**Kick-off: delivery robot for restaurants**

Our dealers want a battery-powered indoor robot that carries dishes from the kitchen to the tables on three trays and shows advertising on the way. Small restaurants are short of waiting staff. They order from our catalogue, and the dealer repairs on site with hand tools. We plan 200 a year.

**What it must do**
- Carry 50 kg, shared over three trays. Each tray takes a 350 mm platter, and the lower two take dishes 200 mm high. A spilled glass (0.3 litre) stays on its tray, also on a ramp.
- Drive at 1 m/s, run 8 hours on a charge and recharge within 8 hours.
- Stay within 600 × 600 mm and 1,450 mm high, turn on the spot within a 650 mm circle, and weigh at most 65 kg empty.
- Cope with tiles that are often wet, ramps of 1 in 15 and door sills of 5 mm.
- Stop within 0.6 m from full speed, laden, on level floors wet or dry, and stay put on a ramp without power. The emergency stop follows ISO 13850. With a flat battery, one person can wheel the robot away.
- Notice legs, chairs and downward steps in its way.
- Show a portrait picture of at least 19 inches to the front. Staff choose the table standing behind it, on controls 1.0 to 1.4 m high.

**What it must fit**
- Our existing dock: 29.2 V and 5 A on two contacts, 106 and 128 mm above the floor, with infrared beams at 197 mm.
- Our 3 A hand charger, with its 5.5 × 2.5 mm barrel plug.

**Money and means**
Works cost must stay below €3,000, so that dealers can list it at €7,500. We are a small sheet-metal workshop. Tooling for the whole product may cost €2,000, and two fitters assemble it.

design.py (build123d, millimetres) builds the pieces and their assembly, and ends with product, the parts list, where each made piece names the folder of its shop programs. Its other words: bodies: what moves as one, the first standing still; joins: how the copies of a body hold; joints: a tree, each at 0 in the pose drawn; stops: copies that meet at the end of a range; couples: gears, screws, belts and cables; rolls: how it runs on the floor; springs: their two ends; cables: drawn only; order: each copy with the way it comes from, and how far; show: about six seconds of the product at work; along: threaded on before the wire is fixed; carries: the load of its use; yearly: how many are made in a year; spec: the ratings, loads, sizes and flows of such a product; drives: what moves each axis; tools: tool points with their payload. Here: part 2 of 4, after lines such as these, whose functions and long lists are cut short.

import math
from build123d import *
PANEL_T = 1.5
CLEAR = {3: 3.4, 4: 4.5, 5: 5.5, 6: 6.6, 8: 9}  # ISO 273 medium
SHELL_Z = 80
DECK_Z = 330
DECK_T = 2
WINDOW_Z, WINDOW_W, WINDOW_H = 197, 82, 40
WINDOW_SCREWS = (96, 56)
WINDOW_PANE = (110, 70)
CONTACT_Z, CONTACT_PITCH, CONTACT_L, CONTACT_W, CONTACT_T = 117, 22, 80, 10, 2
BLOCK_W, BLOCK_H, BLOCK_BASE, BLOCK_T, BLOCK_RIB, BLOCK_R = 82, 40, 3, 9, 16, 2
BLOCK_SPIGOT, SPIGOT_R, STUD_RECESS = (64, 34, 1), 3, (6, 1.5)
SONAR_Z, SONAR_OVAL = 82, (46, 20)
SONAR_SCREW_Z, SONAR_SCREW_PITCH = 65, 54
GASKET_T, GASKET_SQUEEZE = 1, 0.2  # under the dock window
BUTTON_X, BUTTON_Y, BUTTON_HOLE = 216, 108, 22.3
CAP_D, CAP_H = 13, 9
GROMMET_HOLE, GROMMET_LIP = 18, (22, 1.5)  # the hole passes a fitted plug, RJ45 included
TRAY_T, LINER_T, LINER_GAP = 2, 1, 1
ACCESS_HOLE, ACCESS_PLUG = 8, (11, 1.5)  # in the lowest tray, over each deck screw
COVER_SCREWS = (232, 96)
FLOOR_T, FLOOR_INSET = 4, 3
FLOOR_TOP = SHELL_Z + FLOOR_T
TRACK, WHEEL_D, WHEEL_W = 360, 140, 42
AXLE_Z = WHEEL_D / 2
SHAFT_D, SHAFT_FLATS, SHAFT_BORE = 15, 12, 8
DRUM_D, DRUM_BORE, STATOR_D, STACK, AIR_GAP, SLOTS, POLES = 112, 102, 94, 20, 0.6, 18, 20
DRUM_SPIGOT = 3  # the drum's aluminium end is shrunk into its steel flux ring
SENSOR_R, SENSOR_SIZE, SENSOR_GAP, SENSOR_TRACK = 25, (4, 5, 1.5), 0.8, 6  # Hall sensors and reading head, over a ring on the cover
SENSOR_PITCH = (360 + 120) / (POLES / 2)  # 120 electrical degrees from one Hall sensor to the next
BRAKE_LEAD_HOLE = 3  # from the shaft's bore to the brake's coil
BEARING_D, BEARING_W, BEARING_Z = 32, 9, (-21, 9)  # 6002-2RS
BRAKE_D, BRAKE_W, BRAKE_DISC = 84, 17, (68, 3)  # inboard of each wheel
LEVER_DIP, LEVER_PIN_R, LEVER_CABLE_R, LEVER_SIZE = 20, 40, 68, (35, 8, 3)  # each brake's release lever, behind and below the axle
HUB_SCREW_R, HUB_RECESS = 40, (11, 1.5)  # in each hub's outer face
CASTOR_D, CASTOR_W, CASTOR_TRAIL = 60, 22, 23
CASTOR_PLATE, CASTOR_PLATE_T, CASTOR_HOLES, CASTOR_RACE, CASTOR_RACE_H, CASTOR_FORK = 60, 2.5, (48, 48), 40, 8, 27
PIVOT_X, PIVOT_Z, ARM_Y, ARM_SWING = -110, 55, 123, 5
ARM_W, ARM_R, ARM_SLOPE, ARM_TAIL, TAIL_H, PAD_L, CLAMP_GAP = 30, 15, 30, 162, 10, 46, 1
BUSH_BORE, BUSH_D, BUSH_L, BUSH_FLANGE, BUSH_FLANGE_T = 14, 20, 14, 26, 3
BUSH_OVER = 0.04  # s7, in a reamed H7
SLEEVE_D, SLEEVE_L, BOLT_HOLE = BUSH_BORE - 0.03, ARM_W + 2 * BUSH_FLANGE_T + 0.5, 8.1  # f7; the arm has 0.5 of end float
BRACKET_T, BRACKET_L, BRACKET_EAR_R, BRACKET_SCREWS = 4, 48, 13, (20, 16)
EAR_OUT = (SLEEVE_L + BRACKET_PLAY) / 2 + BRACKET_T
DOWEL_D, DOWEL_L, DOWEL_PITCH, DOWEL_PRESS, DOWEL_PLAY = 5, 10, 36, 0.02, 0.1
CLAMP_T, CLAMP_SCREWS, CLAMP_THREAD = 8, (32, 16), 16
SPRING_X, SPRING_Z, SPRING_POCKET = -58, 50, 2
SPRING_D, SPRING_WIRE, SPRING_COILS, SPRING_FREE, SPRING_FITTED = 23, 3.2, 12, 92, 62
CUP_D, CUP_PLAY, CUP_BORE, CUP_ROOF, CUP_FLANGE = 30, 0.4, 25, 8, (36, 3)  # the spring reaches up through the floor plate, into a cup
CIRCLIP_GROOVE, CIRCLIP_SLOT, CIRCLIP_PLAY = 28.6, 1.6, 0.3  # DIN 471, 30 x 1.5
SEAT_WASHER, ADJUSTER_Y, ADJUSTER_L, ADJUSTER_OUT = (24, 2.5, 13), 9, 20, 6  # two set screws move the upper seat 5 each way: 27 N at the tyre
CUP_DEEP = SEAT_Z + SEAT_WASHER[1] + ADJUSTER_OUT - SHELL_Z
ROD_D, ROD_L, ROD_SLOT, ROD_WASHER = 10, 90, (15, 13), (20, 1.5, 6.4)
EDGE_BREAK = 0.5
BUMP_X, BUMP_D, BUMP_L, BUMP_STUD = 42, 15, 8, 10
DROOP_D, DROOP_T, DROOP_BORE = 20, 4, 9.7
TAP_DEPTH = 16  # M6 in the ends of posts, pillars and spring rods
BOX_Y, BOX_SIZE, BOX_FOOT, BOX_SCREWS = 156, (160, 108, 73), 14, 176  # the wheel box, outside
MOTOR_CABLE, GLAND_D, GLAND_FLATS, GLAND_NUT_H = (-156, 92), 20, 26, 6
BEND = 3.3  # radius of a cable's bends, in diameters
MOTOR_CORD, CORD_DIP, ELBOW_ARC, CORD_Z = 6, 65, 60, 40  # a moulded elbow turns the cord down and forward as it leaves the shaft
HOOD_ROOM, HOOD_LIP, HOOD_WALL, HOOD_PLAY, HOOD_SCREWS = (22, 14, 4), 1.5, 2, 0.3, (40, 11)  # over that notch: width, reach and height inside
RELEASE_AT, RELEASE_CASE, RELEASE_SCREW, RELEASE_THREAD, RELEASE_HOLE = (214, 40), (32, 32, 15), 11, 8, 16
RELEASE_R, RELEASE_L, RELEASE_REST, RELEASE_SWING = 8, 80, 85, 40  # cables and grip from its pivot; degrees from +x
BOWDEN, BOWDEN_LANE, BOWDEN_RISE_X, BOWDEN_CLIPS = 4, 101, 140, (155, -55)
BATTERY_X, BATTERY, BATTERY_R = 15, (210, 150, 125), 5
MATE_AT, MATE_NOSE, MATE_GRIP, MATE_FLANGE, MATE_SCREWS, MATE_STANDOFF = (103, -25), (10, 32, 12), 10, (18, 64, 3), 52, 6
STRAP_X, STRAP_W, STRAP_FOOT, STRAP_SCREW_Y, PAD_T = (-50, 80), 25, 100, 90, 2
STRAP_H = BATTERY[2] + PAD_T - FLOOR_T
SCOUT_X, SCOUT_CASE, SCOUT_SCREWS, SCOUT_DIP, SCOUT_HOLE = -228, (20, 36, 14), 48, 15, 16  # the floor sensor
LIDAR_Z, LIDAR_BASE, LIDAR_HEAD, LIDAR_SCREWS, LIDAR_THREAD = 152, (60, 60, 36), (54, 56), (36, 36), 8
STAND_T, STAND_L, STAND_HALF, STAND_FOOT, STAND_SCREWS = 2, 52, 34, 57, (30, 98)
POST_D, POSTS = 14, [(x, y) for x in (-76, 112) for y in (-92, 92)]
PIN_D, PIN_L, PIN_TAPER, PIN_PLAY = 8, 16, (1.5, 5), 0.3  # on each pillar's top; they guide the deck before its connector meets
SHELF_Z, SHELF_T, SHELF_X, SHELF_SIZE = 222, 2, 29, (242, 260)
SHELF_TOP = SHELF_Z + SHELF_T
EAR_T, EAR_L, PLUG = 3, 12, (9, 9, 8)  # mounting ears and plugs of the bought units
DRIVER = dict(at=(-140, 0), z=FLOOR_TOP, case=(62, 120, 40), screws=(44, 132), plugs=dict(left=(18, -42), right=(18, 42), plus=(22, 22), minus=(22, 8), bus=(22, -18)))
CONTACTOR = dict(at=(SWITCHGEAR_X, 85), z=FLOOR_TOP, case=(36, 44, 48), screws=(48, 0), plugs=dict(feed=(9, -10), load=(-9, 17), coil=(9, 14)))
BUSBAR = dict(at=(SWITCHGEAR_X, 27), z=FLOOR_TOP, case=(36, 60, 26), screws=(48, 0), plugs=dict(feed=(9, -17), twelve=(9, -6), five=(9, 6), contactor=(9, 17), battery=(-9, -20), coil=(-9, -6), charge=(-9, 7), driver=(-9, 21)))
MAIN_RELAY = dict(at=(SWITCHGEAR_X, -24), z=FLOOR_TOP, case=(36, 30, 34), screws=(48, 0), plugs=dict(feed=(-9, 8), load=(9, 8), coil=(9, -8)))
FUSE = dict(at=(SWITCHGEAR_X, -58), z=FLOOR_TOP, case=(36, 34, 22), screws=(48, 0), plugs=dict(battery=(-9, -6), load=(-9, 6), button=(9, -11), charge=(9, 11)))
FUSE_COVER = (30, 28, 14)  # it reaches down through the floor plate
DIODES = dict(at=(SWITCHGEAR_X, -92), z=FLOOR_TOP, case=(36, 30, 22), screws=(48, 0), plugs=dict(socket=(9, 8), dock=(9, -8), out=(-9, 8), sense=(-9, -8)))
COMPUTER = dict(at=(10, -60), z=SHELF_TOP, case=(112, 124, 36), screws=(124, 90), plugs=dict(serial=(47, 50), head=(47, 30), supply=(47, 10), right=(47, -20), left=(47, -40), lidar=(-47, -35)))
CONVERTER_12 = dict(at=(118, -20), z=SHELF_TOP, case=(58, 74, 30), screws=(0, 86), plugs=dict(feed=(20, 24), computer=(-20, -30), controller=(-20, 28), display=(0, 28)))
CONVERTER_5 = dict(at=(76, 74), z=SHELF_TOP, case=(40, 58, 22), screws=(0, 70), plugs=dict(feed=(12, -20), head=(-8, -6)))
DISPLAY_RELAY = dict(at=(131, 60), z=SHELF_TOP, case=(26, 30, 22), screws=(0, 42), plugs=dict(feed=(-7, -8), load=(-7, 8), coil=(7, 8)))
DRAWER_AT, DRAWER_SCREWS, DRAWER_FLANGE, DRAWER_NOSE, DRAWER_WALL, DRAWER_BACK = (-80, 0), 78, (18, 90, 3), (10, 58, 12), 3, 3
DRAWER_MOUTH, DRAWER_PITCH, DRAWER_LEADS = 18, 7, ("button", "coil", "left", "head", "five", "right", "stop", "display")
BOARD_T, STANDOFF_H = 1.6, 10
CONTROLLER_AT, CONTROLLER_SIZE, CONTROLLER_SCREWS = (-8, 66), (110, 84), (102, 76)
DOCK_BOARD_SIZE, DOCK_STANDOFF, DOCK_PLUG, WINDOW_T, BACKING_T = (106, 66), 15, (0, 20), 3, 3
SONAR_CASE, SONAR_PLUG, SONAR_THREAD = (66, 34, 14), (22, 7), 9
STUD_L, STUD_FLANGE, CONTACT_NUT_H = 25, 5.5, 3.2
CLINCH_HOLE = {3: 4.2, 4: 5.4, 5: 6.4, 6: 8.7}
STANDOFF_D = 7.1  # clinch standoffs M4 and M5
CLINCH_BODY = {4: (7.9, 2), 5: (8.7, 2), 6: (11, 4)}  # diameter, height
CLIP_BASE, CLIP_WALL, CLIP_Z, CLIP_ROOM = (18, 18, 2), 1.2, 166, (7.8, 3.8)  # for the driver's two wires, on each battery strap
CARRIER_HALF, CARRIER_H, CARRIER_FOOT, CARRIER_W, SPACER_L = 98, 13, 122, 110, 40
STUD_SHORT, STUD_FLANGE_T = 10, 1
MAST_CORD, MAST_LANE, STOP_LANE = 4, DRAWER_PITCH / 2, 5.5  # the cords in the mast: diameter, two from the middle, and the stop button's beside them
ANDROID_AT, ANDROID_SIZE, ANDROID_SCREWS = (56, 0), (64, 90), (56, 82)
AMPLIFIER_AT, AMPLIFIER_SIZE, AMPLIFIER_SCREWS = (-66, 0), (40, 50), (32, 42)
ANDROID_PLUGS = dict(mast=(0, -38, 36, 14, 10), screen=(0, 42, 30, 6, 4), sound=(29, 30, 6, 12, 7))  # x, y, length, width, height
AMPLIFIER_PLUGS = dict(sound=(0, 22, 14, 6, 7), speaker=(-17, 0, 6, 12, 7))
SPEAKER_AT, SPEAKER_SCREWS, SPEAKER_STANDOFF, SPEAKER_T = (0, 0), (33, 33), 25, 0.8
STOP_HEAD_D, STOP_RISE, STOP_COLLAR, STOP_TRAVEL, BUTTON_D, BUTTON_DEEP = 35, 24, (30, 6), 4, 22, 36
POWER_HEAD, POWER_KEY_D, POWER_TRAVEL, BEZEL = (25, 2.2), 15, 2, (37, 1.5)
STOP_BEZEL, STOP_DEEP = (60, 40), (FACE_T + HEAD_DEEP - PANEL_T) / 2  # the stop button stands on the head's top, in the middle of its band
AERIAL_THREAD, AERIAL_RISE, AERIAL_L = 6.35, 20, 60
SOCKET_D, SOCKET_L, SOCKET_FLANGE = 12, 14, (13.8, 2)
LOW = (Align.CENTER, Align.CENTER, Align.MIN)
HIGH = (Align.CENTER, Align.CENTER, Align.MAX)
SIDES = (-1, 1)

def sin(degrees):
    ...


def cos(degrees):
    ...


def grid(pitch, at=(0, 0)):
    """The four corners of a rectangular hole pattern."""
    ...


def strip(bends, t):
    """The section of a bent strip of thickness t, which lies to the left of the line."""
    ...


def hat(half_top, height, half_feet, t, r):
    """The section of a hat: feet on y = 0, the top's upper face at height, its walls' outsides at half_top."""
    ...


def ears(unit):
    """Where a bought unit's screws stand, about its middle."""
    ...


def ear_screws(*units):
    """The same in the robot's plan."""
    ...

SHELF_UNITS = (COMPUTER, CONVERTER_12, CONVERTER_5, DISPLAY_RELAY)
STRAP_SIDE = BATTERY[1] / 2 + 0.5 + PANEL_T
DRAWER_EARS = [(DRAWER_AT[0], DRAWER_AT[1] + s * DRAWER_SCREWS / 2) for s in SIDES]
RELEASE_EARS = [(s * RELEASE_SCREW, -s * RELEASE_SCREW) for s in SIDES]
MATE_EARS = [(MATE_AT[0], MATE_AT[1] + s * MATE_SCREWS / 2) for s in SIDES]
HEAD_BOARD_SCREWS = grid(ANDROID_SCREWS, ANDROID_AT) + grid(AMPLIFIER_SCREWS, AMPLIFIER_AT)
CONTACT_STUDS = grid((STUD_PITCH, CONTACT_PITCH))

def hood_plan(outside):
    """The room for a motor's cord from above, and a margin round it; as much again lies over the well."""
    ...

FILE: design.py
def make_wheel_box():
    """It shuts wheel, brake and clamp off from the electrics. Its feet lie on z = 0; its sides lap its ends, and the one toward -y straddles the cord's hood."""
    (length, width, height), t = BOX_SIZE, PANEL_T
    x, y, z, relief = length / 2 - 2 * t, width / 2 - 2 * t, height - 2 * t, 0.5  # where the bends begin
    with BuildPart() as box:
        extrude(Plane.XZ * hat(length / 2, height, length / 2 + BOX_FOOT, t, t), width / 2 - t - 0.2, both=True)
        extrude(Plane.YZ * strip([(width / 2, 0, 0), (y, z, 2 * t), (-y, z, 2 * t), (-width / 2, 0, 0)], t), x, both=True)
        with Locations(*[(0, s * (width - t) / 2) for s in SIDES]):
            Box(length, t, z, align=LOW)
        with Locations(*[(i * length / 2, j * width / 2, height) for i in SIDES for j in SIDES]):
            Box(*[2 * (2 * t + relief)] * 3, mode=Mode.SUBTRACT)
        with Locations(*[(s * BOX_SCREWS / 2, 0) for s in SIDES]):
            Cylinder(CLEAR[4] / 2 + 0.25, t, align=LOW, mode=Mode.SUBTRACT)
        with Locations((0, -width / 2)):
            Box(HOOD_ROOM[0] + 2 * (HOOD_LIP + HOOD_WALL) + 1, 4 * t, HOOD_ROOM[2] + HOOD_WALL + 0.5, align=LOW, mode=Mode.SUBTRACT)
    return box.part


def make_cord_hood():
    """It covers the notch for a motor's cord, and its lip lines the notch's cut edge. It stands on z = 0, open toward the well at +y."""
    pitch, back = HOOD_SCREWS
    with BuildPart() as hood:
        extrude(hood_plan(HOOD_LIP + HOOD_WALL), HOOD_ROOM[2] + HOOD_WALL)
        with BuildSketch():
            with Locations((0, -back)):
                SlotCenterToCenter(pitch, 10)
                with GridLocations(pitch, 0, 2, 1):
                    Circle(CLEAR[4] / 2, mode=Mode.SUBTRACT)
        extrude(amount=EAR_T)
        extrude(hood_plan(HOOD_LIP), -FLOOR_T)
        extrude(Pos(0, 0, -FLOOR_T) * hood_plan(0), FLOOR_T + HOOD_ROOM[2], mode=Mode.SUBTRACT)
        fillet(hood.faces().sort_by(Axis.Z)[0].inner_wires()[0].edges(), 1)
        split(bisect_by=Plane.XZ)
    return hood.part


def make_pivot_bracket():
    """It hangs under the floor plate, which lies on z = 0. It is drawn as bent, and slips over the sleeve; the bolt then draws its ears onto it."""
    half, pin, bend = EAR_OUT, PIVOT_Z - SHELL_Z, 2 * BRACKET_T
    with BuildPart() as bracket:
        extrude(Plane.YZ * strip([(half, pin - ARM_R, 0), (half - bend, -bend, bend), (bend - half, -bend, bend), (-half, pin - ARM_R, 0)], BRACKET_T), BRACKET_L / 2, both=True)
        with BuildSketch(Plane.XZ):  # the ears taper, clear of the castors
            Rectangle(BRACKET_L, bend + BRACKET_T, align=(Align.CENTER, Align.MAX))
            with Locations((0, pin)):
                Circle(BRACKET_EAR_R)
            make_hull()
        extrude(amount=half, both=True, mode=Mode.INTERSECT)
        with Locations(*grid(BRACKET_SCREWS)):
            Cylinder(4 / 2, BRACKET_T, align=HIGH, mode=Mode.SUBTRACT)  # M4
        with GridLocations(DOWEL_PITCH, 0, 2, 1):
            Cylinder((DOWEL_D - DOWEL_PRESS) / 2, BRACKET_T, align=HIGH, mode=Mode.SUBTRACT)
        with Locations(Location((0, 0, pin), (90, 0, 0))):
            Cylinder(BOLT_HOLE / 2, 2 * half, mode=Mode.SUBTRACT)
    return bracket.part


def make_pivot_sleeve():
    with BuildPart() as sleeve:
        Cylinder(SLEEVE_D / 2, SLEEVE_L, align=LOW)
        chamfer(sleeve.edges().filter_by(GeomType.CIRCLE), EDGE_BREAK)
        Hole(BOLT_HOLE / 2)
    return sleeve.part


# On the arm: along and above, from its pivot
ARM_AXLE = (-PIVOT_X, AXLE_Z - PIVOT_Z)
ARM_PAD_Z = ARM_AXLE[1] + SHAFT_FLATS / 2 - CLAMP_GAP
ARM_SPRING_X, ARM_LAND_Z = SPRING_X - PIVOT_X, SPRING_Z + SPRING_POCKET - PIVOT_Z
ARM_TAIL_Z = (SHELL_Z - BUMP_L - PIVOT_Z) * cos(ARM_SWING) - (BUMP_X + BUMP_D / 2 - PIVOT_X) * sin(ARM_SWING)  # it meets the bump stop at full swing
ARM_FILLET = 10


def arm_outline():
    """The swing arm from the side."""
    x0, x1 = ARM_AXLE[0] - PAD_L / 2, ARM_AXLE[0] + PAD_L / 2
    hollows = [(x1, ARM_TAIL_Z), (x0, ARM_LAND_Z), ((ARM_R - ARM_LAND_Z * cos(ARM_SLOPE)) / sin(ARM_SLOPE), ARM_LAND_Z)]
    with BuildSketch() as outline:
        Polygon((0, -ARM_R), (x1, -ARM_R), (ARM_TAIL, ARM_TAIL_Z - TAIL_H), (ARM_TAIL, ARM_TAIL_Z), hollows[0], (x1, ARM_PAD_Z), (x0, ARM_PAD_Z), *hollows[1:], (ARM_R * sin(ARM_SLOPE), ARM_R * cos(ARM_SLOPE)), align=None)
        fillet([outline.vertices().sort_by_distance(spot)[0] for spot in hollows], ARM_FILLET)
        fillet(outline.vertices().group_by(Axis.X)[-1], 2)
        Circle(ARM_R)
    return outline.sketch


def make_swing_arm():
    """The same on both sides; its pivot is the y axis."""
    with BuildPart() as arm:
        extrude(Plane.XZ * arm_outline(), ARM_W / 2, both=True)
        with Locations(Rotation(90, 0, 0)):
            Cylinder(BUSH_D / 2, ARM_W, mode=Mode.SUBTRACT)  # H7, for the bushes
        chamfer(arm.edges().filter_by(GeomType.CIRCLE).filter_by(lambda e: e.is_closed), EDGE_BREAK)
        with Locations((ARM_AXLE[0], 0, ARM_AXLE[1] - SHAFT_FLATS / 2)):  # seat for the motor's shaft, on its lower flat
            Box(SHAFT_D + 0.2, ARM_W, SHAFT_D, align=LOW, mode=Mode.SUBTRACT)
        chamfer(arm.edges().filter_by(Axis.Y).group_by(Axis.Z)[-1].sort_by(Axis.X)[1:3], EDGE_BREAK)
        with Locations(*[(x, y, ARM_PAD_Z) for x, y in grid(CLAMP_SCREWS, (ARM_AXLE[0], 0))]):
            Cylinder(6 / 2, CLAMP_THREAD, align=HIGH, mode=Mode.SUBTRACT)  # M6
            Cylinder(5 / 2, CLAMP_THREAD + 3, align=HIGH, mode=Mode.SUBTRACT)
        with Locations((ARM_SPRING_X, 0, ARM_LAND_Z)):
            Cylinder(SPRING_D / 2 + 0.5, SPRING_POCKET, align=HIGH, mode=Mode.SUBTRACT)
        with BuildSketch(Plane.XY.offset(ARM_LAND_Z)):
            with Locations((ARM_SPRING_X, 0)):
                SlotOverall(*ROD_SLOT)
        extrude(amount=-ARM_R, mode=Mode.SUBTRACT)
    return arm.part


def make_axle_clamp():
    with BuildPart() as clamp:
        with BuildSketch():
            RectangleRounded(PAD_L + 2, ARM_W, 4)
            with Locations(*grid(CLAMP_SCREWS)):
                Circle(CLEAR[6] / 2, mode=Mode.SUBTRACT)
        extrude(amount=CLAMP_T)
    return clamp.part


def make_spring_cup():
    """It goes up through the floor plate, whose underside lies on z = 0; the spring presses its flange against the plate."""
    flange_d, flange_t = CUP_FLANGE
    with BuildPart() as cup:
        Cylinder(flange_d / 2, flange_t, align=HIGH)
        Cylinder(CUP_D / 2, CUP_DEEP + CUP_ROOF, align=LOW)
        with Locations((0, 0, -flange_t)):
            Cylinder(CUP_BORE / 2, flange_t + CUP_DEEP, align=LOW, mode=Mode.SUBTRACT)
        rims = cup.edges().filter_by(GeomType.CIRCLE).group_by(Axis.Z)
        chamfer(rims[0] + rims[-1], EDGE_BREAK)
        with BuildSketch(Plane.XY.offset(FLOOR_T + CIRCLIP_PLAY)):
            Circle(CUP_D / 2)
            Circle(CIRCLIP_GROOVE / 2, mode=Mode.SUBTRACT)
        extrude(amount=CIRCLIP_SLOT, mode=Mode.SUBTRACT)
        Hole(CLEAR[6] / 2)
        with GridLocations(0, 2 * ADJUSTER_Y, 1, 2):
            Hole(5 / 2)  # M5
    return cup.part


def make_spring_rod():
    """It hangs from the cup's roof, down through spring and arm, and its foot carries the droop stop."""
    return tapped_bar(ROD_L, 2, ROD_D)


def tube(d, bore, length):
    """A plain tube that stands on z = 0."""
    with BuildPart() as piece:
        Cylinder(d / 2, length, align=LOW)
        Hole(bore / 2)
    return piece.part


def make_spring():
    return tube(SPRING_D, SPRING_D - 2 * SPRING_WIRE, SPRING_FITTED)


def make_bump_stop():
    """Its plate lies on z = 0, and its stud points to -z."""
    with BuildPart() as stop:
        Cylinder(BUMP_D / 2, BUMP_L, align=LOW)
        Cylinder(4 / 2, BUMP_STUD, align=HIGH)  # M4
        chamfer(stop.edges().group_by(Axis.Z)[0], 0.4)
    return stop.part


def make_droop_stop():
    return tube(DROOP_D, DROOP_BORE, DROOP_T)


POST_L, PILLAR_L = SHELF_Z - FLOOR_TOP, DECK_Z - DECK_T - FLOOR_TOP


def tapped_bar(length, ends, d=POST_D):
    with BuildPart() as post:
        Cylinder(d / 2, length, align=LOW)
        chamfer(post.edges().filter_by(GeomType.CIRCLE), EDGE_BREAK)
        for z, align in ((0, LOW), (length, HIGH))[:ends]:
            with Locations((0, 0, z)):
                Cylinder(6 / 2, TAP_DEPTH, align=align, mode=Mode.SUBTRACT)  # M6
                Cylinder(5 / 2, TAP_DEPTH + 3, align=align, mode=Mode.SUBTRACT)
    return post.part


def make_post():
    return tapped_bar(POST_L, 2)


def make_pillar():
    """The deck stands on its shoulder, over its pin."""
    with BuildPart() as pillar:
        add(tapped_bar(PILLAR_L, 1))
        with Locations((0, 0, PILLAR_L)):
            Cylinder(PIN_D / 2, PIN_L - PIN_TAPER[1], align=LOW)
        with Locations((0, 0, PILLAR_L + PIN_L)):
            Cone(PIN_D / 2, PIN_D / 2 - PIN_TAPER[0], PIN_TAPER[1], align=HIGH)
    return pillar.part


def make_shelf():
    with BuildPart() as shelf:
        with BuildSketch():
            with Locations((SHELF_X, 0)):
                RectangleRounded(*SHELF_SIZE, 12)
            for spots, d in ((POSTS, CLEAR[6]), (DRAWER_EARS, CLEAR[4]), (ear_screws(*SHELF_UNITS), CLINCH_HOLE[4]), (grid(CONTROLLER_SCREWS, CONTROLLER_AT), CLINCH_HOLE[3]), (MATE_EARS, STANDOFF_D)):
                with Locations(*spots):
                    Circle(d / 2, mode=Mode.SUBTRACT)
        extrude(amount=SHELF_T)
    return shelf.part


def make_battery_strap():
    with BuildPart() as strap:
        extrude(Plane.YZ * hat(STRAP_SIDE, STRAP_H + PANEL_T, STRAP_FOOT, PANEL_T, PANEL_T), STRAP_W / 2, both=True)
        with Locations(*[(0, s * STRAP_SCREW_Y) for s in SIDES]):
            Hole(CLEAR[4] / 2 + 0.25)
    return strap.part


def make_strap_pad():
    with BuildPart() as pad:
        Box(STRAP_W, BATTERY[1] - 10, PAD_T, align=LOW)  # as the strap squeezes it, by a third
    return pad.part


def make_lidar_stand():
    with BuildPart() as stand:
        extrude(Plane.YZ * hat(STAND_HALF, LIDAR_Z - FLOOR_TOP, STAND_FOOT, STAND_T, STAND_T + 0.5), STAND_L / 2, both=True)
        with Locations(*grid(STAND_SCREWS)):
            Hole(CLEAR[4] / 2 + 0.25)
        with Locations(*grid(LIDAR_SCREWS)):
            Hole(CLEAR[3] / 2)
    return stand.part


# Charging contacts and dock window


def make_charging_block():
    """Its back lies on the shell at z = 0."""
    with BuildPart() as block:
        with BuildSketch():
            RectangleRounded(BLOCK_W, BLOCK_H, BLOCK_R)
        extrude(amount=BLOCK_T)
        with Locations((0, 0, BLOCK_BASE)):  # groove between the poles
            Box(BLOCK_W, CONTACT_PITCH - BLOCK_RIB, BLOCK_T, align=LOW, mode=Mode.SUBTRACT)
        with BuildSketch():
            RectangleRounded(*BLOCK_SPIGOT[:2], SPIGOT_R)
        extrude(amount=-BLOCK_SPIGOT[2])
        with Locations(*[(x, y, BLOCK_T) for x, y in CONTACT_STUDS]):
            CounterBoreHole(CLEAR[4] / 2, STUD_RECESS[0] / 2, STUD_RECESS[1])
    return block.part


def make_backing_plate():
    with BuildPart() as backing:
        with BuildSketch():
            RectangleRounded(BLOCK_W, BLOCK_H, BLOCK_R)
            with Locations(*CONTACT_STUDS):
                Circle(CLEAR[4] / 2, mode=Mode.SUBTRACT)
        extrude(amount=BACKING_T)
    return backing.part


def make_contact_strip():
    with BuildPart() as contact:
        with BuildSketch():
            RectangleRounded(CONTACT_L, CONTACT_W, 2)
        extrude(amount=CONTACT_T)
    return contact.part


def screwed_panel(size, screws, hole, t):
    """A flat piece with round corners and four screw holes, on z = 0."""
    with BuildPart() as panel:
        with BuildSketch():
            RectangleRounded(*size, 3)
            with Locations(*grid(screws)):
                Circle(hole / 2, mode=Mode.SUBTRACT)
        extrude(amount=t)
    return panel.part


def make_dock_window():
    return screwed_panel(WINDOW_PANE, WINDOW_SCREWS, CLEAR[3] + 0.4, WINDOW_T)


def make_window_gasket():
    with BuildPart() as gasket:
        add(screwed_panel(WINDOW_PANE, WINDOW_SCREWS, CLEAR[3], GASKET_T))
        Box(WINDOW_W + 2, WINDOW_H + 2, GASKET_T, align=LOW, mode=Mode.SUBTRACT)
    return gasket.part


def make_dock_board():
    return screwed_panel(DOCK_BOARD_SIZE, WINDOW_SCREWS, 3.2, BOARD_T)


def make_controller_board():
    return screwed_panel(CONTROLLER_SIZE, CONTROLLER_SCREWS, 3.2, BOARD_T)


def make_head_carrier():
    """Its feet lie on z = 0, against the back of the head's face."""
    with BuildPart() as carrier:
        extrude(Plane((0, 0, 0), x_dir=(1, 0, 0), z_dir=(0, 1, 0)) * hat(CARRIER_HALF, CARRIER_H, CARRIER_FOOT, PANEL_T, PANEL_T), CARRIER_W / 2, both=True)
        with Locations(*grid(COVER_SCREWS)):
            Hole(STUD_FLANGE / 2 + 0.4)
        with Locations((0, CARRIER_W / 2)):  # notch: the carrier goes in past the stop button
            Box(30, 20, 4 * CARRIER_H, mode=Mode.SUBTRACT)
        with Locations(*HEAD_BOARD_SCREWS, *grid(SPEAKER_SCREWS, SPEAKER_AT)):
            Hole(CLINCH_HOLE[3] / 2)
    return carrier.part


# Hub motor, 5.5 inch: bought whole. Its axis is z, outward

HUB_INNER, HUB_WALL, HUB_BOSS_D = -WHEEL_W / 2, 4, 38
SHAFT_END = ARM_Y - ARM_W / 2 - TRACK / 2
SHAFT_COLLAR = 20


def make_hub_motor_shaft():
    inner, outer = BEARING_Z
    with BuildPart() as shaft:
        with Locations((0, 0, SHAFT_END)):
            Cylinder(SHAFT_D / 2, outer + BEARING_W - 0.5 - SHAFT_END, align=LOW)
        chamfer(shaft.edges().filter_by(GeomType.CIRCLE), 0.5)
        with Locations((0, 0, inner + BEARING_W)):
            Cylinder(SHAFT_COLLAR / 2, outer - inner - BEARING_W, align=LOW)
        with Locations((0, 0, SHAFT_END)):  # the cable's way
            Cylinder(SHAFT_BORE / 2, -SHAFT_END - 5, align=LOW, mode=Mode.SUBTRACT)
        for d, z in ((MOTOR_CORD, inner + BEARING_W + SHAFT_BORE / 2), (BRAKE_LEAD_HOLE, BRAKE_Z + BRAKE_W / 3)):  # its leads leave it sideways, for stator and brake
            with Locations(Location((0, 0, z), (0, 90, 0))):
                Cylinder(d / 2, SHAFT_COLLAR, align=LOW, mode=Mode.SUBTRACT)
        with Locations(*[(0, s * (SHAFT_FLATS + SHAFT_D) / 2, SHAFT_END) for s in SIDES]):
            Box(SHAFT_D, SHAFT_D, ARM_W, align=LOW, mode=Mode.SUBTRACT)
    return shaft.part


def make_hub_motor_elbow():
    """Moulded onto the cord; its stem sits in the shaft's bore, and it bends toward +x."""
    with BuildPart() as elbow:
        with BuildSketch(Plane.XY.offset(SHAFT_END)) as ring:
            Circle(SHAFT_BORE / 2)
            Circle(MOTOR_CORD / 2, mode=Mode.SUBTRACT)
        section = ring.sketch
        extrude(amount=10)
        revolve(section, Axis((BEND * MOTOR_CORD, 0, SHAFT_END), (0, -1, 0)), ELBOW_ARC)
    return elbow.part


YOKE_R, TOOTH_W, SHOE_R = 29, 7, STATOR_D / 2 - 2
COIL_GAP, COIL_MARGIN, COIL_END = 1, 1.5, 3.5  # from coil to coil, to yoke and shoe, and beyond the stack


def make_hub_motor_stator():
    with BuildPart() as stator:
        with BuildSketch():
            Circle(STATOR_D / 2)
            Circle(SHOE_R, mode=Mode.SUBTRACT)
            with PolarLocations(SHOE_R, SLOTS, 180 / SLOTS):
                Rectangle(8, 2.5, mode=Mode.SUBTRACT)
            with PolarLocations((YOKE_R + SHOE_R) / 2, SLOTS):
                Rectangle(SHOE_R - YOKE_R + 1, TOOTH_W)
            Circle(YOKE_R)
            Circle(YOKE_R - 6, mode=Mode.SUBTRACT)
        extrude(amount=STACK / 2, both=True)
        Cylinder(YOKE_R - 6, 8)
        Hole(SHAFT_COLLAR / 2)
    return stator.part

def make_hub_motor_winding():
    """Each coil tapers with its slots."""
    flank = [(r, r * math.tan(math.pi / SLOTS) - COIL_GAP / 2) for r in (SHOE_R - COIL_MARGIN, YOKE_R + COIL_MARGIN)]
    with BuildPart() as winding:
        with BuildSketch():
            with PolarLocations(0, SLOTS):
                Polygon(*flank, *[(x, -y) for x, y in reversed(flank)], align=None)
        extrude(amount=STACK / 2 + COIL_END, both=True)
        with PolarLocations((YOKE_R + SHOE_R) / 2, SLOTS):
            Box(SHOE_R - YOKE_R, TOOTH_W, STACK, mode=Mode.SUBTRACT)
        with BuildSketch(Plane.XY.offset(STACK / 2 + 1)):  # the ring that links the coils
            Circle(YOKE_R + 4)
            Circle(YOKE_R + 1, mode=Mode.SUBTRACT)
        extrude(amount=2)
    return winding.part


def make_hub_motor_encoder():
    """Ring board with the Hall sensors and the encoder's reading head."""
    with BuildPart() as encoder:
        with Locations((0, 0, -STACK / 2)):
            Cylinder(YOKE_R, BOARD_T, align=HIGH)
        Hole(HUB_BOSS_D / 2 + 2)
        with Locations((0, 0, -STACK / 2 - BOARD_T)):
            with PolarLocations(SENSOR_R, 4, 0, 4 * SENSOR_PITCH):
                Box(*SENSOR_SIZE, align=HIGH)
    return encoder.part


def make_hub_motor_encoder_ring():
    """Bonded to the cover. One track repeats the rotor's poles for the Hall sensors, and a fine one passes the reading head."""
    back, face = HUB_INNER + HUB_WALL, -STACK / 2 - BOARD_T - SENSOR_SIZE[2] - SENSOR_GAP
    with BuildPart() as ring:
        with Locations((0, 0, back)):
            Cylinder(SENSOR_R + SENSOR_TRACK / 2, face - back, align=LOW)
        Hole(SENSOR_R - SENSOR_TRACK / 2)
    return ring.part


def make_hub_motor_magnets():
    with BuildPart() as magnets:
        with BuildSketch():
            Circle(DRUM_BORE / 2)
            Circle(STATOR_D / 2 + AIR_GAP, mode=Mode.SUBTRACT)
            with PolarLocations(STATOR_D / 2, POLES):
                Rectangle(6, 1.5, mode=Mode.SUBTRACT)
        extrude(amount=STACK / 2 + 1, both=True)
    return magnets.part


def make_hub_motor_flux_ring():
    """The drum's steel wall, which carries magnets and tyre, and closes the field behind the magnets."""
    with BuildPart() as ring:
        Cylinder(DRUM_D / 2, WHEEL_W - 2 * HUB_WALL)
        Hole(DRUM_BORE / 2)
    return ring.part


def make_hub_motor_rotor():
    """It closes the drum on the outside, and carries it on the outer bearing."""
    face, seat = WHEEL_W / 2, BEARING_Z[1]
    back, lip = face - HUB_WALL, DRUM_BORE / 2 - DRUM_SPIGOT
    with BuildPart() as rotor:
        with BuildSketch(Plane.XZ):
            Polygon((0, face + 2), (HUB_BOSS_D / 2, face + 2), (HUB_BOSS_D / 2 + 6, face - 1), (DRUM_BORE / 2 - 4, face - 1), (DRUM_BORE / 2 - 2, face), (DRUM_D / 2, face), (DRUM_D / 2, back), (DRUM_BORE / 2, back),
                    (DRUM_BORE / 2, back - DRUM_SPIGOT), (lip, back - DRUM_SPIGOT), (lip, back), (HUB_BOSS_D / 2, back), (HUB_BOSS_D / 2, seat), (BEARING_D / 2, seat), (BEARING_D / 2, seat + BEARING_W), (BEARING_D / 2 - 2, seat + BEARING_W), (BEARING_D / 2 - 2, face - 2), (0, face - 2), align=None)
        revolve(axis=Axis.Z)
        with Locations((0, 0, face - 1)):  # six screws, sunk in its face
            with PolarLocations(HUB_SCREW_R, 6, 30):
                Cylinder(HUB_RECESS[0] / 2, HUB_RECESS[1], align=HIGH, mode=Mode.SUBTRACT)
                Cylinder(3.5, HUB_RECESS[1], align=HIGH)
                Cylinder(1.5, HUB_RECESS[1], align=HIGH, mode=Mode.SUBTRACT)
    return rotor.part


def make_hub_motor_cover():
    seat = BEARING_Z[0]
    with BuildPart() as cover:
        with BuildSketch(Plane.XZ):
            Polygon((SHAFT_D / 2 + 0.5, seat - 2.5), (HUB_BOSS_D / 2, seat - 2.5), (HUB_BOSS_D / 2 + 3, HUB_INNER), (DRUM_D / 2, HUB_INNER), (DRUM_D / 2, HUB_INNER + HUB_WALL), (HUB_BOSS_D / 2, HUB_INNER + HUB_WALL),
                    (HUB_BOSS_D / 2, seat + BEARING_W), (BEARING_D / 2, seat + BEARING_W), (BEARING_D / 2, seat), (BEARING_D / 2 - 2, seat), (BEARING_D / 2 - 2, seat - 1), (SHAFT_D / 2 + 0.5, seat - 1), align=None)
        revolve(axis=Axis.Z)
        with Locations((0, 0, HUB_INNER)):  # the heads of its six screws
            with PolarLocations(DRUM_D / 2 - 3, 6):
                Cylinder(2.7, 2, align=HIGH)
    return cover.part


BRAKE_Z = SHAFT_END + ARM_W + 1
DISC_Z = BRAKE_Z + BRAKE_W - 2.5 - BRAKE_DISC[1]
LEVER_Z, FERRULE_L = DISC_Z + BRAKE_DISC[1] / 2, 8
LEVER_PIN = Location((LEVER_PIN_R, 0, LEVER_Z), (90, 0, 0))


def make_hub_brake_body():
    """Coil, springs, armature and end plate, fast on the shaft. Without current the springs pinch the disc; it is drawn released."""
    with BuildPart() as body:
        with Locations((0, 0, BRAKE_Z)):
            Cylinder(BRAKE_D / 2, BRAKE_W - 0.5, align=LOW)
        chamfer(body.edges().filter_by(GeomType.CIRCLE), 0.8)
        with Locations((LEVER_PIN_R, 0, LEVER_Z)):  # fork for the release lever
            Box(10, 16, 7)
            Box(10, LEVER_SIZE[1] + 0.4, 5.4, mode=Mode.SUBTRACT)
        with Locations(LEVER_PIN):
            Cylinder(1.55, 16, mode=Mode.SUBTRACT)
        with BuildSketch(Plane.XY.offset(BRAKE_Z)):  # arm and ferrule for the cable's casing
            SlotCenterPoint((LEVER_PIN_R + 8, 0), (LEVER_CABLE_R, 0), 12)
        extrude(amount=3)
        with Locations((LEVER_CABLE_R, 0, BRAKE_Z)):
            Cylinder(3.5, FERRULE_L, align=HIGH)
            Cylinder(BOWDEN / 2 + 0.1, 2 * FERRULE_L, mode=Mode.SUBTRACT)
        with Locations((0, 0, DISC_Z - 0.2)):
            Cylinder(BRAKE_DISC[0] / 2 + 2, BRAKE_DISC[1] + 0.4, align=LOW, mode=Mode.SUBTRACT)
            Cylinder(HUB_BOSS_D / 2, BRAKE_W, align=LOW, mode=Mode.SUBTRACT)
        Hole(SHAFT_D / 2)
    return body.part


def make_hub_brake_lever():
    """Drawn toward -z, it lifts the armature off the disc."""
    with BuildPart() as lever:
        with Locations((LEVER_PIN_R - 2.5, 0, LEVER_Z)):
            Box(*LEVER_SIZE, align=(Align.MIN, Align.CENTER, Align.CENTER))
        fillet(lever.edges().filter_by(Axis.Z).group_by(Axis.X)[-1], 3)
        with Locations(LEVER_PIN):
            Cylinder(1.49, 16)
    return lever.part


def make_hub_brake_disc():
    """It turns with the motor's cover."""
    with BuildPart() as disc:
        with Locations((0, 0, DISC_Z)):
            Cylinder(BRAKE_DISC[0] / 2, BRAKE_DISC[1], align=LOW)
            Cylinder(HUB_BOSS_D / 2 - 2, BEARING_Z[0] - 2.5 - DISC_Z, align=LOW)
        Hole(SHAFT_D / 2 + 1)
    return disc.part


def make_hub_motor_tyre():
    with BuildPart() as tyre:
        with BuildSketch(Plane.XZ) as section:
            with Locations((DRUM_D / 2, 0)):
                Rectangle((WHEEL_D - DRUM_D) / 2, WHEEL_W, align=(Align.MIN, Align.CENTER))
            fillet(section.vertices().group_by(Axis.X)[-1], 9)
            with Locations(*[(WHEEL_D / 2, s * WHEEL_W / 7) for s in SIDES]):
                Rectangle(3, 2, mode=Mode.SUBTRACT)
        revolve(axis=Axis.Z)
    return tyre.part


def make_hub_bearing_inner_ring():
    return tube(20.4, SHAFT_D, BEARING_W)


def make_hub_bearing_outer_ring():
    return tube(BEARING_D, 20.6, BEARING_W)


# Swivel castor: bought. Its plate's top lies on z = 0, and the wheel trails at -x. Its races are drawn without balls

CASTOR_CROWN = -CASTOR_PLATE_T - CASTOR_RACE_H
CASTOR_AXLE = Location((-CASTOR_TRAIL, 0, CASTOR_D / 2 - SHELL_Z), (90, 0, 0))


def make_castor_plate():
    with BuildPart() as top:
        with BuildSketch():
            RectangleRounded(CASTOR_PLATE, CASTOR_PLATE, 5)
            with Locations(*grid(CASTOR_HOLES)):
                Circle(CLEAR[6] / 2, mode=Mode.SUBTRACT)
        extrude(amount=-CASTOR_PLATE_T)
        with Locations((0, 0, -CASTOR_PLATE_T)):
            Cone(0.46 * CASTOR_RACE, 0.36 * CASTOR_RACE, CASTOR_RACE_H / 2 - 0.1, align=HIGH)  # upper ball race
            Cylinder(4, CASTOR_RACE_H + 2.2, align=HIGH)  # king pin, riveted under the fork
        with Locations((0, 0, CASTOR_CROWN - 2.1)):
            Cone(3.6, 5.8, 1.8, align=HIGH)
    return top.part


def make_castor_fork():
    with BuildPart() as fork:
        with BuildSketch(Plane.YZ):  # a crown and two legs
            with Locations((0, CASTOR_CROWN - SHELL_Z)):
                RectangleRounded(CASTOR_FORK + 4, 2 * SHELL_Z, 5)
                RectangleRounded(CASTOR_FORK, 2 * SHELL_Z - 4, 3, mode=Mode.SUBTRACT)
        extrude(amount=CASTOR_D, both=True)
        with BuildSketch(Plane.XZ):
            with Locations((-CASTOR_TRAIL, CASTOR_AXLE.position.Z)):
                Circle(8)
            with Locations((-3, CASTOR_CROWN - CASTOR_RACE_H / 2)):
                Rectangle(CASTOR_RACE + 6, CASTOR_RACE_H)
            make_hull()
        extrude(amount=CASTOR_D, both=True, mode=Mode.INTERSECT)
        with Locations((0, 0, CASTOR_CROWN)):
            Cone(CASTOR_RACE / 2, 0.46 * CASTOR_RACE, CASTOR_RACE_H / 2, align=LOW)  # lower ball race
            Cylinder(4.1, 3 * CASTOR_RACE_H, mode=Mode.SUBTRACT)
        with Locations(CASTOR_AXLE):
            Cylinder(3, CASTOR_FORK + 13)
        for side in SIDES:  # the axle bolt's head and nut
            with BuildSketch(Plane(CASTOR_AXLE).offset(side * (CASTOR_FORK / 2 + 2))):
                RegularPolygon(5, 6, major_radius=False)
            extrude(amount=side * 3.8)
    return fork.part


def make_castor_wheel():
    with BuildPart() as wheel:
        Cylinder(CASTOR_D / 2, CASTOR_W)
        fillet(wheel.edges().filter_by(GeomType.CIRCLE), 6)
        with Locations(*[(0, 0, s * CASTOR_W / 2) for s in SIDES]):
            Cylinder(0.37 * CASTOR_D, 1.5, mode=Mode.SUBTRACT)
            Cylinder(0.31 * CASTOR_D, CASTOR_W / 2, mode=Mode.SUBTRACT)
        Cylinder(7.5, CASTOR_FORK - 0.4)
        Hole(3.1)
    return wheel.part


# Bought electrics, drawn by their outsides


def boxed_unit(unit, fins=0):
    """A case on a foot with ears, its plugs on top."""
    (length, width, height), (px, py) = unit["case"], unit["screws"]
    with BuildPart() as box:
        with BuildSketch():
            RectangleRounded(max(length, px + EAR_L), max(width, py + EAR_L), 3)
            with Locations(*ears(unit)):
                Circle(CLEAR[4] / 2, mode=Mode.SUBTRACT)
        extrude(amount=EAR_T)
        with BuildSketch():
            RectangleRounded(length, width, 3)
        extrude(amount=height)
        if fins:
            with Locations((0, 0, height)):
                with GridLocations(6, 0, fins, 1):
                    Box(3, width, 6, align=HIGH, mode=Mode.SUBTRACT)
        with Locations(*[(x, y, height) for x, y in unit["plugs"].values()]):
            Box(*PLUG, align=LOW)
    return box.part


def make_servo_driver():
    return boxed_unit(DRIVER, 4)


def make_contactor():
    return boxed_unit(CONTACTOR)


def make_distribution_block():
    return boxed_unit(BUSBAR)


def make_main_relay():
    return boxed_unit(MAIN_RELAY)


def make_display_relay():
    return boxed_unit(DISPLAY_RELAY)


def make_charge_diodes():
    return boxed_unit(DIODES)


def make_fuse_block():
    """Its fuses face down, behind a snap-on cover with two finger notches."""
    with BuildPart() as block:
        add(boxed_unit(FUSE))
        with BuildSketch():
            RectangleRounded(*FUSE_COVER[:2], 3)
        extrude(amount=-FUSE_COVER[2])
        with Locations(*[(s * FUSE_COVER[0] / 2, 0, -FUSE_COVER[2] / 2) for s in SIDES]):
            Box(3, 14, 4, mode=Mode.SUBTRACT)
    return block.part


def make_computer():
    return boxed_unit(COMPUTER, 13)


def make_converter_12():
    return boxed_unit(CONVERTER_12, 4)


def make_converter_5():
    return boxed_unit(CONVERTER_5)


def make_battery():
    """Its socket lies deep in its top, where no finger or edge reaches the contacts."""
    length, width, deep = MATE_NOSE
    with BuildPart() as battery:
        Box(*BATTERY, align=LOW)
        fillet(battery.edges().filter_by(Axis.Z), BATTERY_R)
        chamfer(battery.edges().group_by(Axis.Z)[-1], 2)
        with Locations((MATE_AT[0] - BATTERY_X, MATE_AT[1], BATTERY[2])):
            Box(length + 0.4, width + 0.4, deep, align=HIGH, mode=Mode.SUBTRACT)
        chamfer(battery.faces().sort_by(Axis.Z)[-1].inner_wires()[0].edges(), 3)
    return battery.part


MATE_Z = SHELF_TOP - MATE_STANDOFF
MATE_BODY = (MATE_NOSE[0] + 6, MATE_NOSE[1] + 6, MATE_Z - (SHELL_Z + BATTERY[2] - MATE_GRIP + MATE_NOSE[2]))


def make_battery_plug():
    """It hangs under z = 0, and its leads leave toward +x. It floats 2 mm each way on its screws' bushes, which aren't drawn."""
    with BuildPart() as male:
        with BuildSketch():
            RectangleRounded(*MATE_FLANGE[:2], 3)
            with GridLocations(0, MATE_SCREWS, 1, 2):
                Circle(CLEAR[4] / 2, mode=Mode.SUBTRACT)
        extrude(amount=-MATE_FLANGE[2])
        Box(*MATE_BODY, align=HIGH)
        Box(*MATE_NOSE[:2], MATE_BODY[2] + MATE_NOSE[2], align=HIGH)
        chamfer(male.edges().group_by(Axis.Z)[0], 2)
    return male.part


BOWDEN_DROP, DRUM_R = 3.2, RELEASE_R + BOWDEN / 2  # a P-clip holds the cable's middle so far under the floor plate


def make_release_case():
    """It hangs under z = 0, its switch's plug up through the floor plate. Toggle and switch inside it aren't drawn."""
    length, width, height = RELEASE_CASE
    with BuildPart() as case:
        with BuildSketch():
            RectangleRounded(length, width, 3)
        extrude(amount=-height)
        with Locations((0, 0, -1)):
            Cylinder(DRUM_R + 0.1, height, align=HIGH, mode=Mode.SUBTRACT)
        with Locations(*[Location((s * RELEASE_R, 0, -BOWDEN_DROP), (-90 * s, 0, 0)) for s in SIDES]):
            Cylinder(BOWDEN / 2 + 0.1, width, align=LOW, mode=Mode.SUBTRACT)
        with Locations(*RELEASE_EARS):
            Cylinder(4 / 2, RELEASE_THREAD, align=HIGH, mode=Mode.SUBTRACT)  # M4
        Box(*PLUG, align=LOW)
    return case.part


def make_release_lever():
    """Its drum takes a cable from each side; its grip points to +x."""
    height = RELEASE_CASE[2] + 0.2
    with BuildPart() as lever:
        with BuildSketch(Plane.XY.offset(-height)):
            SlotCenterPoint((RELEASE_L / 2, 0), (RELEASE_L, 0), 14)
            Circle(DRUM_R)
        extrude(amount=-4)
        with Locations((0, 0, -height)):
            Cylinder(DRUM_R, RELEASE_CASE[2] - 0.9, align=LOW)
    return lever.part


def make_lidar():
    with BuildPart() as lidar:
        Box(*LIDAR_BASE, align=LOW)
        fillet(lidar.edges().filter_by(Axis.Z), 4)
        with Locations((0, 0, LIDAR_BASE[2])):
            Cylinder(LIDAR_HEAD[0] / 2, LIDAR_HEAD[1], align=LOW)
        fillet(lidar.edges().group_by(Axis.Z)[-1], 4)
        with Locations((LIDAR_BASE[0] / 2 + PLUG[2] / 2, 0, LIDAR_BASE[2] / 3)):
            Box(PLUG[2], *PLUG[:2])
        with Locations(*grid(LIDAR_SCREWS)):
            Cylinder(3 / 2, LIDAR_THREAD, align=LOW, mode=Mode.SUBTRACT)  # M3
    return lidar.part


def make_floor_sensor():
    """It hangs under z = 0, its plug up through the floor plate, and looks forward and down: at steps, feet and bags below the lidar."""
    length, width, height = SCOUT_CASE
    with BuildPart() as sensor:
        with BuildSketch():
            RectangleRounded(length, SCOUT_SCREWS + EAR_L, 3)
            with GridLocations(0, SCOUT_SCREWS, 1, 2):
                Circle(CLEAR[4] / 2, mode=Mode.SUBTRACT)
        extrude(amount=-EAR_T)
        Box(length, width, height, align=HIGH)
        with Locations(Location((-length / 2, 0, -EAR_T), (0, -90 - SCOUT_DIP, 0))):
            Box(2 * height, width, height, align=(Align.MAX, Align.CENTER, Align.MIN), mode=Mode.SUBTRACT)
            with Locations((-(height - EAR_T) / 2, 0)):
                Box(6, 16, 1, mode=Mode.SUBTRACT)  # its window
        Box(*PLUG, align=LOW)
    return sensor.part


def drawer_half():
    """The flange of either half, on z = 0, and the back that its leads enter."""
    with BuildPart() as half:
        with BuildSketch():
            RectangleRounded(*DRAWER_FLANGE[:2], 3)
            with GridLocations(0, DRAWER_SCREWS, 1, 2):
                Circle(CLEAR[4] / 2, mode=Mode.SUBTRACT)
        extrude(amount=DRAWER_FLANGE[2])
        Box(*DRAWER_NOSE[:2], DRAWER_BACK, align=HIGH)
    return half.part


def make_deck_plug():
    with BuildPart() as male:
        add(drawer_half())
        Box(*DRAWER_NOSE[:2], DRAWER_FLANGE[2] + DRAWER_NOSE[2], align=LOW)
        chamfer(male.edges().group_by(Axis.Z)[-1], 1.5)
    return male.part


def make_deck_socket():
    """It floats 2 mm each way on its screws' bushes, which aren't drawn."""
    length, width, deep = DRAWER_NOSE
    with BuildPart() as female:
        add(drawer_half())
        Box(length + 2 * DRAWER_WALL, width + 2 * DRAWER_WALL, DRAWER_MOUTH, align=LOW)
        with Locations((0, 0, DRAWER_MOUTH)):
            Box(length + 0.4, width + 0.4, deep, align=HIGH, mode=Mode.SUBTRACT)
        chamfer(female.faces().sort_by(Axis.Z)[-1].inner_wires()[0].edges(), 1.5)
    return female.part


def make_ultrasonic_sensor():
    """Its case lies behind z = 0, and its oval nose looks through the shell."""
    with BuildPart() as sensor:
        with Locations((0, -5)):
            Box(*SONAR_CASE, align=HIGH)
        with Locations((*SONAR_PLUG, -SONAR_CASE[2])):
            Box(*PLUG, align=HIGH)
        with BuildSketch():
            SlotOverall(SONAR_OVAL[0] - 1, SONAR_OVAL[1] - 1)
        extrude(amount=3)
        with Locations(*[(s * (SONAR_OVAL[0] - SONAR_OVAL[1]) / 2, 0, 3) for s in SIDES]):
            Cylinder(7, 2, align=HIGH, mode=Mode.SUBTRACT)
        with Locations(*[(s * SONAR_SCREW_PITCH / 2, SONAR_SCREW_Z - SONAR_Z) for s in SIDES]):
            Cylinder(3 / 2, SONAR_THREAD, align=HIGH, mode=Mode.SUBTRACT)  # M3
    return sensor.part


def bought_board(size, screws, parts):
    """A board on z = 0, with its parts and sockets (x, y, length, width, height) on top."""
    with BuildPart() as board:
        add(screwed_panel(size, screws, 3.2, BOARD_T))
        for x, y, *box in parts:
            with Locations((x, y, BOARD_T)):
                Box(*box, align=LOW)
    return board.part


def make_android_board():
    return bought_board(ANDROID_SIZE, ANDROID_SCREWS, [*ANDROID_PLUGS.values(), (0, 0, 26, 26, 8), (-22, 0, 9, 14, 1.5), (0, 24, 13, 11, 1.5)])


def make_amplifier():
    return bought_board(AMPLIFIER_SIZE, AMPLIFIER_SCREWS, [*AMPLIFIER_PLUGS.values(), (0, 0, 10, 8, 2), (10, -8, 8, 8, 10)])


# Panel fittings: the panel's outer face lies on z = 0


def make_stop_button_body():
    with BuildPart() as body:
        Cylinder(STOP_COLLAR[0] / 2, STOP_COLLAR[1], align=LOW)
        fillet(body.edges().group_by(Axis.Z)[-1], 1)
        Cylinder(BUTTON_D / 2, 14, align=HIGH)  # M22 x 1
        Cylinder(BUTTON_D / 2 - 1, BUTTON_DEEP, align=HIGH)
        with Locations((0, 0, STOP_COLLAR[1])):
            Cylinder(8.1, 2 * STOP_TRAVEL, align=HIGH, mode=Mode.SUBTRACT)
    return body.part


def make_stop_button_head():
    with BuildPart() as head:
        with Locations((0, 0, STOP_COLLAR[1] + STOP_TRAVEL + 2)):
            Cylinder(STOP_HEAD_D / 2, STOP_RISE - STOP_COLLAR[1] - STOP_TRAVEL - 2, align=LOW)
        fillet(head.edges().group_by(Axis.Z)[-1], 7)
        with Locations((0, 0, STOP_COLLAR[1] - STOP_TRAVEL)):
            Cylinder(8, 3 * STOP_TRAVEL, align=LOW)
    return head.part


def make_power_button_body():
    with BuildPart() as body:
        Cylinder(POWER_HEAD[0] / 2, POWER_HEAD[1], align=LOW)
        chamfer(body.edges().group_by(Axis.Z)[-1], 0.8)
        Cylinder(BUTTON_D / 2, 14, align=HIGH)  # M22 x 1
        Cylinder(BUTTON_D / 2 - 1, BUTTON_DEEP, align=HIGH)
        with Locations((0, 0, POWER_HEAD[1])):
            Cylinder(POWER_KEY_D / 2 + 2, 2.5 + POWER_TRAVEL, align=HIGH, mode=Mode.SUBTRACT)
    return body.part


def make_power_button_light():
    return tube(POWER_KEY_D + 4, POWER_KEY_D + 0.2, 2.5 + POWER_TRAVEL)


def make_power_button_key():
    with BuildPart() as key:
        with Locations((0, 0, POWER_HEAD[1] - 2.5)):
            Cylinder(POWER_KEY_D / 2, 2.8, align=LOW)
        fillet(key.edges().group_by(Axis.Z)[-1], 0.3)
    return key.part


def make_button_bezel():
    with BuildPart() as bezel:
        Cylinder(BEZEL[0] / 2, BEZEL[1], align=LOW)
        chamfer(bezel.edges().group_by(Axis.Z)[-1], 0.8)
        Hole(BUTTON_HOLE / 2)
    return bezel.part


def make_stop_bezel():
    """A yellow plate, wide enough to show round the red head."""
    with BuildPart() as bezel:
        with BuildSketch():
            RectangleRounded(*STOP_BEZEL, 8)
            Circle(BUTTON_HOLE / 2, mode=Mode.SUBTRACT)
        extrude(amount=BEZEL[1])
    return bezel.part


def make_aerial_stem():
    with BuildPart() as stem:
        with BuildSketch():
            RegularPolygon(4.5, 6, major_radius=False)
        extrude(amount=3)
        Cylinder(3.5, AERIAL_RISE - 5, align=LOW)
        Cylinder(AERIAL_THREAD / 2, 10, align=HIGH)  # SMA, 1/4-36
    return stem.part


def make_aerial_whip():
    with BuildPart() as whip:
        with Locations((5, 0, AERIAL_RISE)):
            with Locations(Rotation(0, -90, 0)):
                Cone(5, 3.5, AERIAL_L, align=LOW)
        fillet(whip.edges().filter_by(GeomType.CIRCLE), 2)
        with Locations((0, 0, AERIAL_RISE - 5)):
            Cylinder(3.5, 5, align=LOW)
    return whip.part


def make_charging_socket():
    """For a 5.5 x 2.5 barrel plug."""
    with BuildPart() as socket:
        Cylinder(SOCKET_D / 2, SOCKET_L, align=HIGH)  # M12 x 1
        Cylinder(SOCKET_FLANGE[0] / 2, SOCKET_FLANGE[1], align=LOW)
        chamfer(socket.edges().group_by(Axis.Z)[-1], 0.5)
        with BuildSketch(Plane.XY.offset(SOCKET_FLANGE[1])):
            Circle(6.3 / 2)
            Circle(2.45 / 2, mode=Mode.SUBTRACT)
        extrude(amount=-10, mode=Mode.SUBTRACT)
    return socket.part


def make_screw_cap():
    with BuildPart() as cap:
        Cylinder(CAP_D / 2, CAP_H, align=LOW)
        fillet(cap.edges().group_by(Axis.Z)[-1], 2.5)
        Cylinder(CAP_HEADS[5][0] / 2 - 0.04, CAP_H - 2, align=LOW, mode=Mode.SUBTRACT)  # tight on the head's knurl
    return cap.part


# Standard parts

CAP_HEADS = {3: (5.5, 2.5), 4: (7, 3), 5: (8.5, 4), 6: (10, 5), 8: (13, 6)}  # ISO 4762: head, key


def make_cap_screw(d, length):
    head, key = CAP_HEADS[d]
    with BuildPart() as screw:
        Cylinder(head / 2, d, align=LOW)
        Cylinder(d / 2, length, align=HIGH)
        chamfer(screw.edges().group_by(Axis.Z)[-1] + screw.edges().group_by(Axis.Z)[0], d / 10)
        with BuildSketch(Plane.XY.offset(d)):
            RegularPolygon(key / 2, 6, major_radius=False)
        extrude(amount=-0.55 * d, mode=Mode.SUBTRACT)
    return screw.part


def make_button_screw(d, length):
    """ISO 7380."""
    r, height = 0.95 * d, 0.55 * d
    with BuildPart() as screw:
        with BuildSketch(Plane.XZ):
            with BuildLine():
                Polyline((0.4 * d, height), (0, height), (0, -length), (0.4 * d, -length), (d / 2, 0.1 * d - length), (d / 2, 0), (r, 0), (r, 0.15 * height))
                RadiusArc((r, 0.15 * height), (0.4 * d, height), -1.1 * d)
            make_face()
        revolve(axis=Axis.Z)
        with BuildSketch(Plane.XY.offset(height)):
            RegularPolygon((d + 1) / 4, 6, major_radius=False)
        extrude(amount=-0.35 * d, mode=Mode.SUBTRACT)
    return screw.part


def make_set_screw(d, length):
    """ISO 4026; its top lies on z = 0."""
    with BuildPart() as screw:
        Cylinder(d / 2, length, align=HIGH)
        chamfer(screw.edges().group_by(Axis.Z)[0], 0.12 * d)
        with BuildSketch():
            RegularPolygon(d / 4, 6, major_radius=False)
        extrude(amount=-0.6 * d, mode=Mode.SUBTRACT)
    return screw.part


def make_hexagon(d, flats, height):
    """A nut or a standoff."""
    with BuildPart() as nut:
        with BuildSketch():
            RegularPolygon(flats / 2, 6, major_radius=False)
            Circle(d / 2, mode=Mode.SUBTRACT)
        extrude(amount=height)
    return nut.part


def make_pivot_nut():
    """ISO 7040 M8."""
    with BuildPart() as nut:
        add(make_hexagon(8, 13, 6.8))
        with Locations((0, 0, 6.8)):
            Cone(6.1, 5.2, 2.4, align=LOW)
        Hole(8 / 2)
    return nut.part


def make_dowel():
    """ISO 2338, m6."""
    with BuildPart() as dowel:
        Cylinder(DOWEL_D / 2, DOWEL_L, align=LOW)
        chamfer(dowel.edges().filter_by(GeomType.CIRCLE), 0.5)
    return dowel.part


def make_pivot_bush():
    with BuildPart() as bush:
        Cylinder(BUSH_FLANGE / 2, BUSH_FLANGE_T, align=LOW)
        Cylinder((BUSH_D + BUSH_OVER) / 2, BUSH_L - BUSH_FLANGE_T, align=HIGH)
        chamfer(bush.edges().group_by(Axis.Z)[0], 0.4)
        Hole(BUSH_BORE / 2 + 0.015)
    return bush.part


def make_weld_stud(length):
    """ISO 13918 PT, M4."""
    with BuildPart() as stud:
        Cylinder(4 / 2, length, align=LOW)
        chamfer(stud.edges().group_by(Axis.Z)[-1], 0.4)
        Cylinder(STUD_FLANGE / 2, STUD_FLANGE_T, align=LOW)
    return stud.part


def make_cable_gland():
    """M20 x 1.5. Body and seal are split, and close round the motor's cord once its plugs are through the hole."""
    with BuildPart() as gland:  # the split is closed and isn't drawn
        Cylinder(GLAND_D / 2, FLOOR_T + GLAND_NUT_H + 1, align=HIGH)
        Cylinder(GLAND_D / 2 + 1, 18, align=LOW)
        fillet(gland.edges().group_by(Axis.Z)[-1], 3)
        with BuildSketch():
            RegularPolygon(GLAND_FLATS / 2 - 1, 6, major_radius=False)
        extrude(amount=8)
        Hole(6.4 / 2)
    return gland.part


def make_access_plug():
    """Its head lies on z = 0, and its stem ends flush with the tray."""
    with BuildPart() as plug:
        Cylinder(ACCESS_PLUG[0] / 2, ACCESS_PLUG[1], align=LOW)
        fillet(plug.edges().group_by(Axis.Z)[-1], 1)
        Cylinder(1.05 * ACCESS_HOLE / 2, TRAY_T, align=HIGH)
        chamfer(plug.edges().group_by(Axis.Z)[0], 0.4)
    return plug.part


def make_clinch_nut(d):
    across, height = CLINCH_BODY[d]
    with BuildPart() as nut:
        Cylinder(across / 2, height, align=LOW)
        Cylinder(CLINCH_HOLE[d] / 2, 0.9, align=HIGH)
        Hole(d / 2)
    return nut.part


def make_large_washer(d, t, bore):
    with BuildPart() as washer:
        Cylinder(d / 2, t, align=LOW)
        fillet(washer.edges().filter_by(GeomType.CIRCLE).sort_by(Axis.Z)[-1], 0.2 * t)
        Hole(bore / 2)
    return washer.part


def make_cable_clip(room, stem=0):
    """Its adhesive base lies on z = 0; the cables run along x, and are pressed in through the slit."""
    floor = CLIP_BASE[2] + stem
    with BuildPart() as clip:
        with BuildSketch(Plane.YZ):
            RectangleRounded(room[0] + 2 * CLIP_WALL, floor + room[1] + CLIP_WALL, 1.5, align=(Align.CENTER, Align.MIN))
            with Locations((0, floor)):
                Rectangle(*room, align=(Align.CENTER, Align.MIN), mode=Mode.SUBTRACT)
                Rectangle(1.5, 2 * room[1], align=(Align.CENTER, Align.MIN), mode=Mode.SUBTRACT)
        extrude(amount=3, both=True)
        Box(CLIP_BASE[0], max(CLIP_BASE[1], room[0] + 2 * CLIP_WALL), CLIP_BASE[2], align=LOW)
    return clip.part


def make_slit_grommet(panel, lanes):
    """It is put round its cords, and the hole squeezes it shut on them. Its lip lies on z = 0, and its bead catches behind the panel."""
    r, (lip, lip_t) = GROMMET_HOLE / 2, GROMMET_LIP
    with BuildPart() as grommet:  # a slit runs to each hole; closed, it isn't drawn
        with BuildSketch(Plane.XZ):
            Polygon((0, lip_t), (lip / 2, lip_t), (lip / 2, 0), (1.02 * r, 0), (1.02 * r, -panel), (r + 0.8, -panel), (r - 1, -panel - 2.5), (0, -panel - 2.5), align=None)
        revolve(axis=Axis.Z)
        with Locations(*lanes):
            Hole(MAST_CORD / 2)
    return grommet.part


def make_clinch_standoff(length):
    return tube(CLINCH_HOLE[3], 3, length)


# Units from the catalogue


def make_standoff(d, flats, length, depth):
    """Hexagonal, threaded from both ends."""
    with BuildPart() as standoff:
        Cylinder(0.59 * flats, length, align=LOW)
        chamfer(standoff.edges().filter_by(GeomType.CIRCLE), 0.08 * flats)
        with BuildSketch():
            RegularPolygon(flats / 2, 6, major_radius=False, rotation=30)
        extrude(amount=length, mode=Mode.INTERSECT)
        with Locations((0, 0, 0), (0, 0, length - depth)):
            Cylinder(d / 2, depth, align=LOW, mode=Mode.SUBTRACT)
    return standoff.part


CIRCLIP_T, CIRCLIP_B, CIRCLIP_LUG, CIRCLIP_WIDE, CIRCLIP_GAP, CIRCLIP_HOLE = 1.5, 3.5, 5, 4, 4.2, 2  # thickness, width at its back, the lugs' height, width, gap and holes


def make_circlip():
    """DIN 471, as it sits in its groove; its lugs point to -y."""
    inner, across = CIRCLIP_GROOVE / 2, (CIRCLIP_GAP + CIRCLIP_WIDE) / 2
    down = math.sqrt((inner + CIRCLIP_LUG - CIRCLIP_HOLE) ** 2 - across**2)
    with BuildPart() as ring:
        with BuildSketch() as flat:
            with Locations((0, 0.2 * CIRCLIP_B)):  # off centre: the ring thins toward its lugs
                Circle(inner + 0.8 * CIRCLIP_B)
            with Locations(*[(s * across, -0.6 * inner) for s in SIDES]):
                Rectangle(CIRCLIP_WIDE, inner + CIRCLIP_LUG, align=(Align.CENTER, Align.MAX))
            Circle(inner + CIRCLIP_LUG, mode=Mode.INTERSECT)
            Circle(inner, mode=Mode.SUBTRACT)
            Rectangle(CIRCLIP_GAP, inner + 2 * CIRCLIP_LUG, align=(Align.CENTER, Align.MAX), mode=Mode.SUBTRACT)
            fillet(flat.vertices(), 0.15 * CIRCLIP_B)
            with Locations(*[(s * across, -down) for s in SIDES]):
                Circle(CIRCLIP_HOLE / 2, mode=Mode.SUBTRACT)
        extrude(amount=CIRCLIP_T)
    return ring.part


P_CLIP_W, P_CLIP_T, P_CLIP_BEND, P_CLIP_END, P_CLIP_HOLE = 10, 1.2, 1, 15, 4.4  # the band's width, thickness and bend; its legs' end and their hole
P_CLIP_LEGS = 2 * P_CLIP_T + 0.2
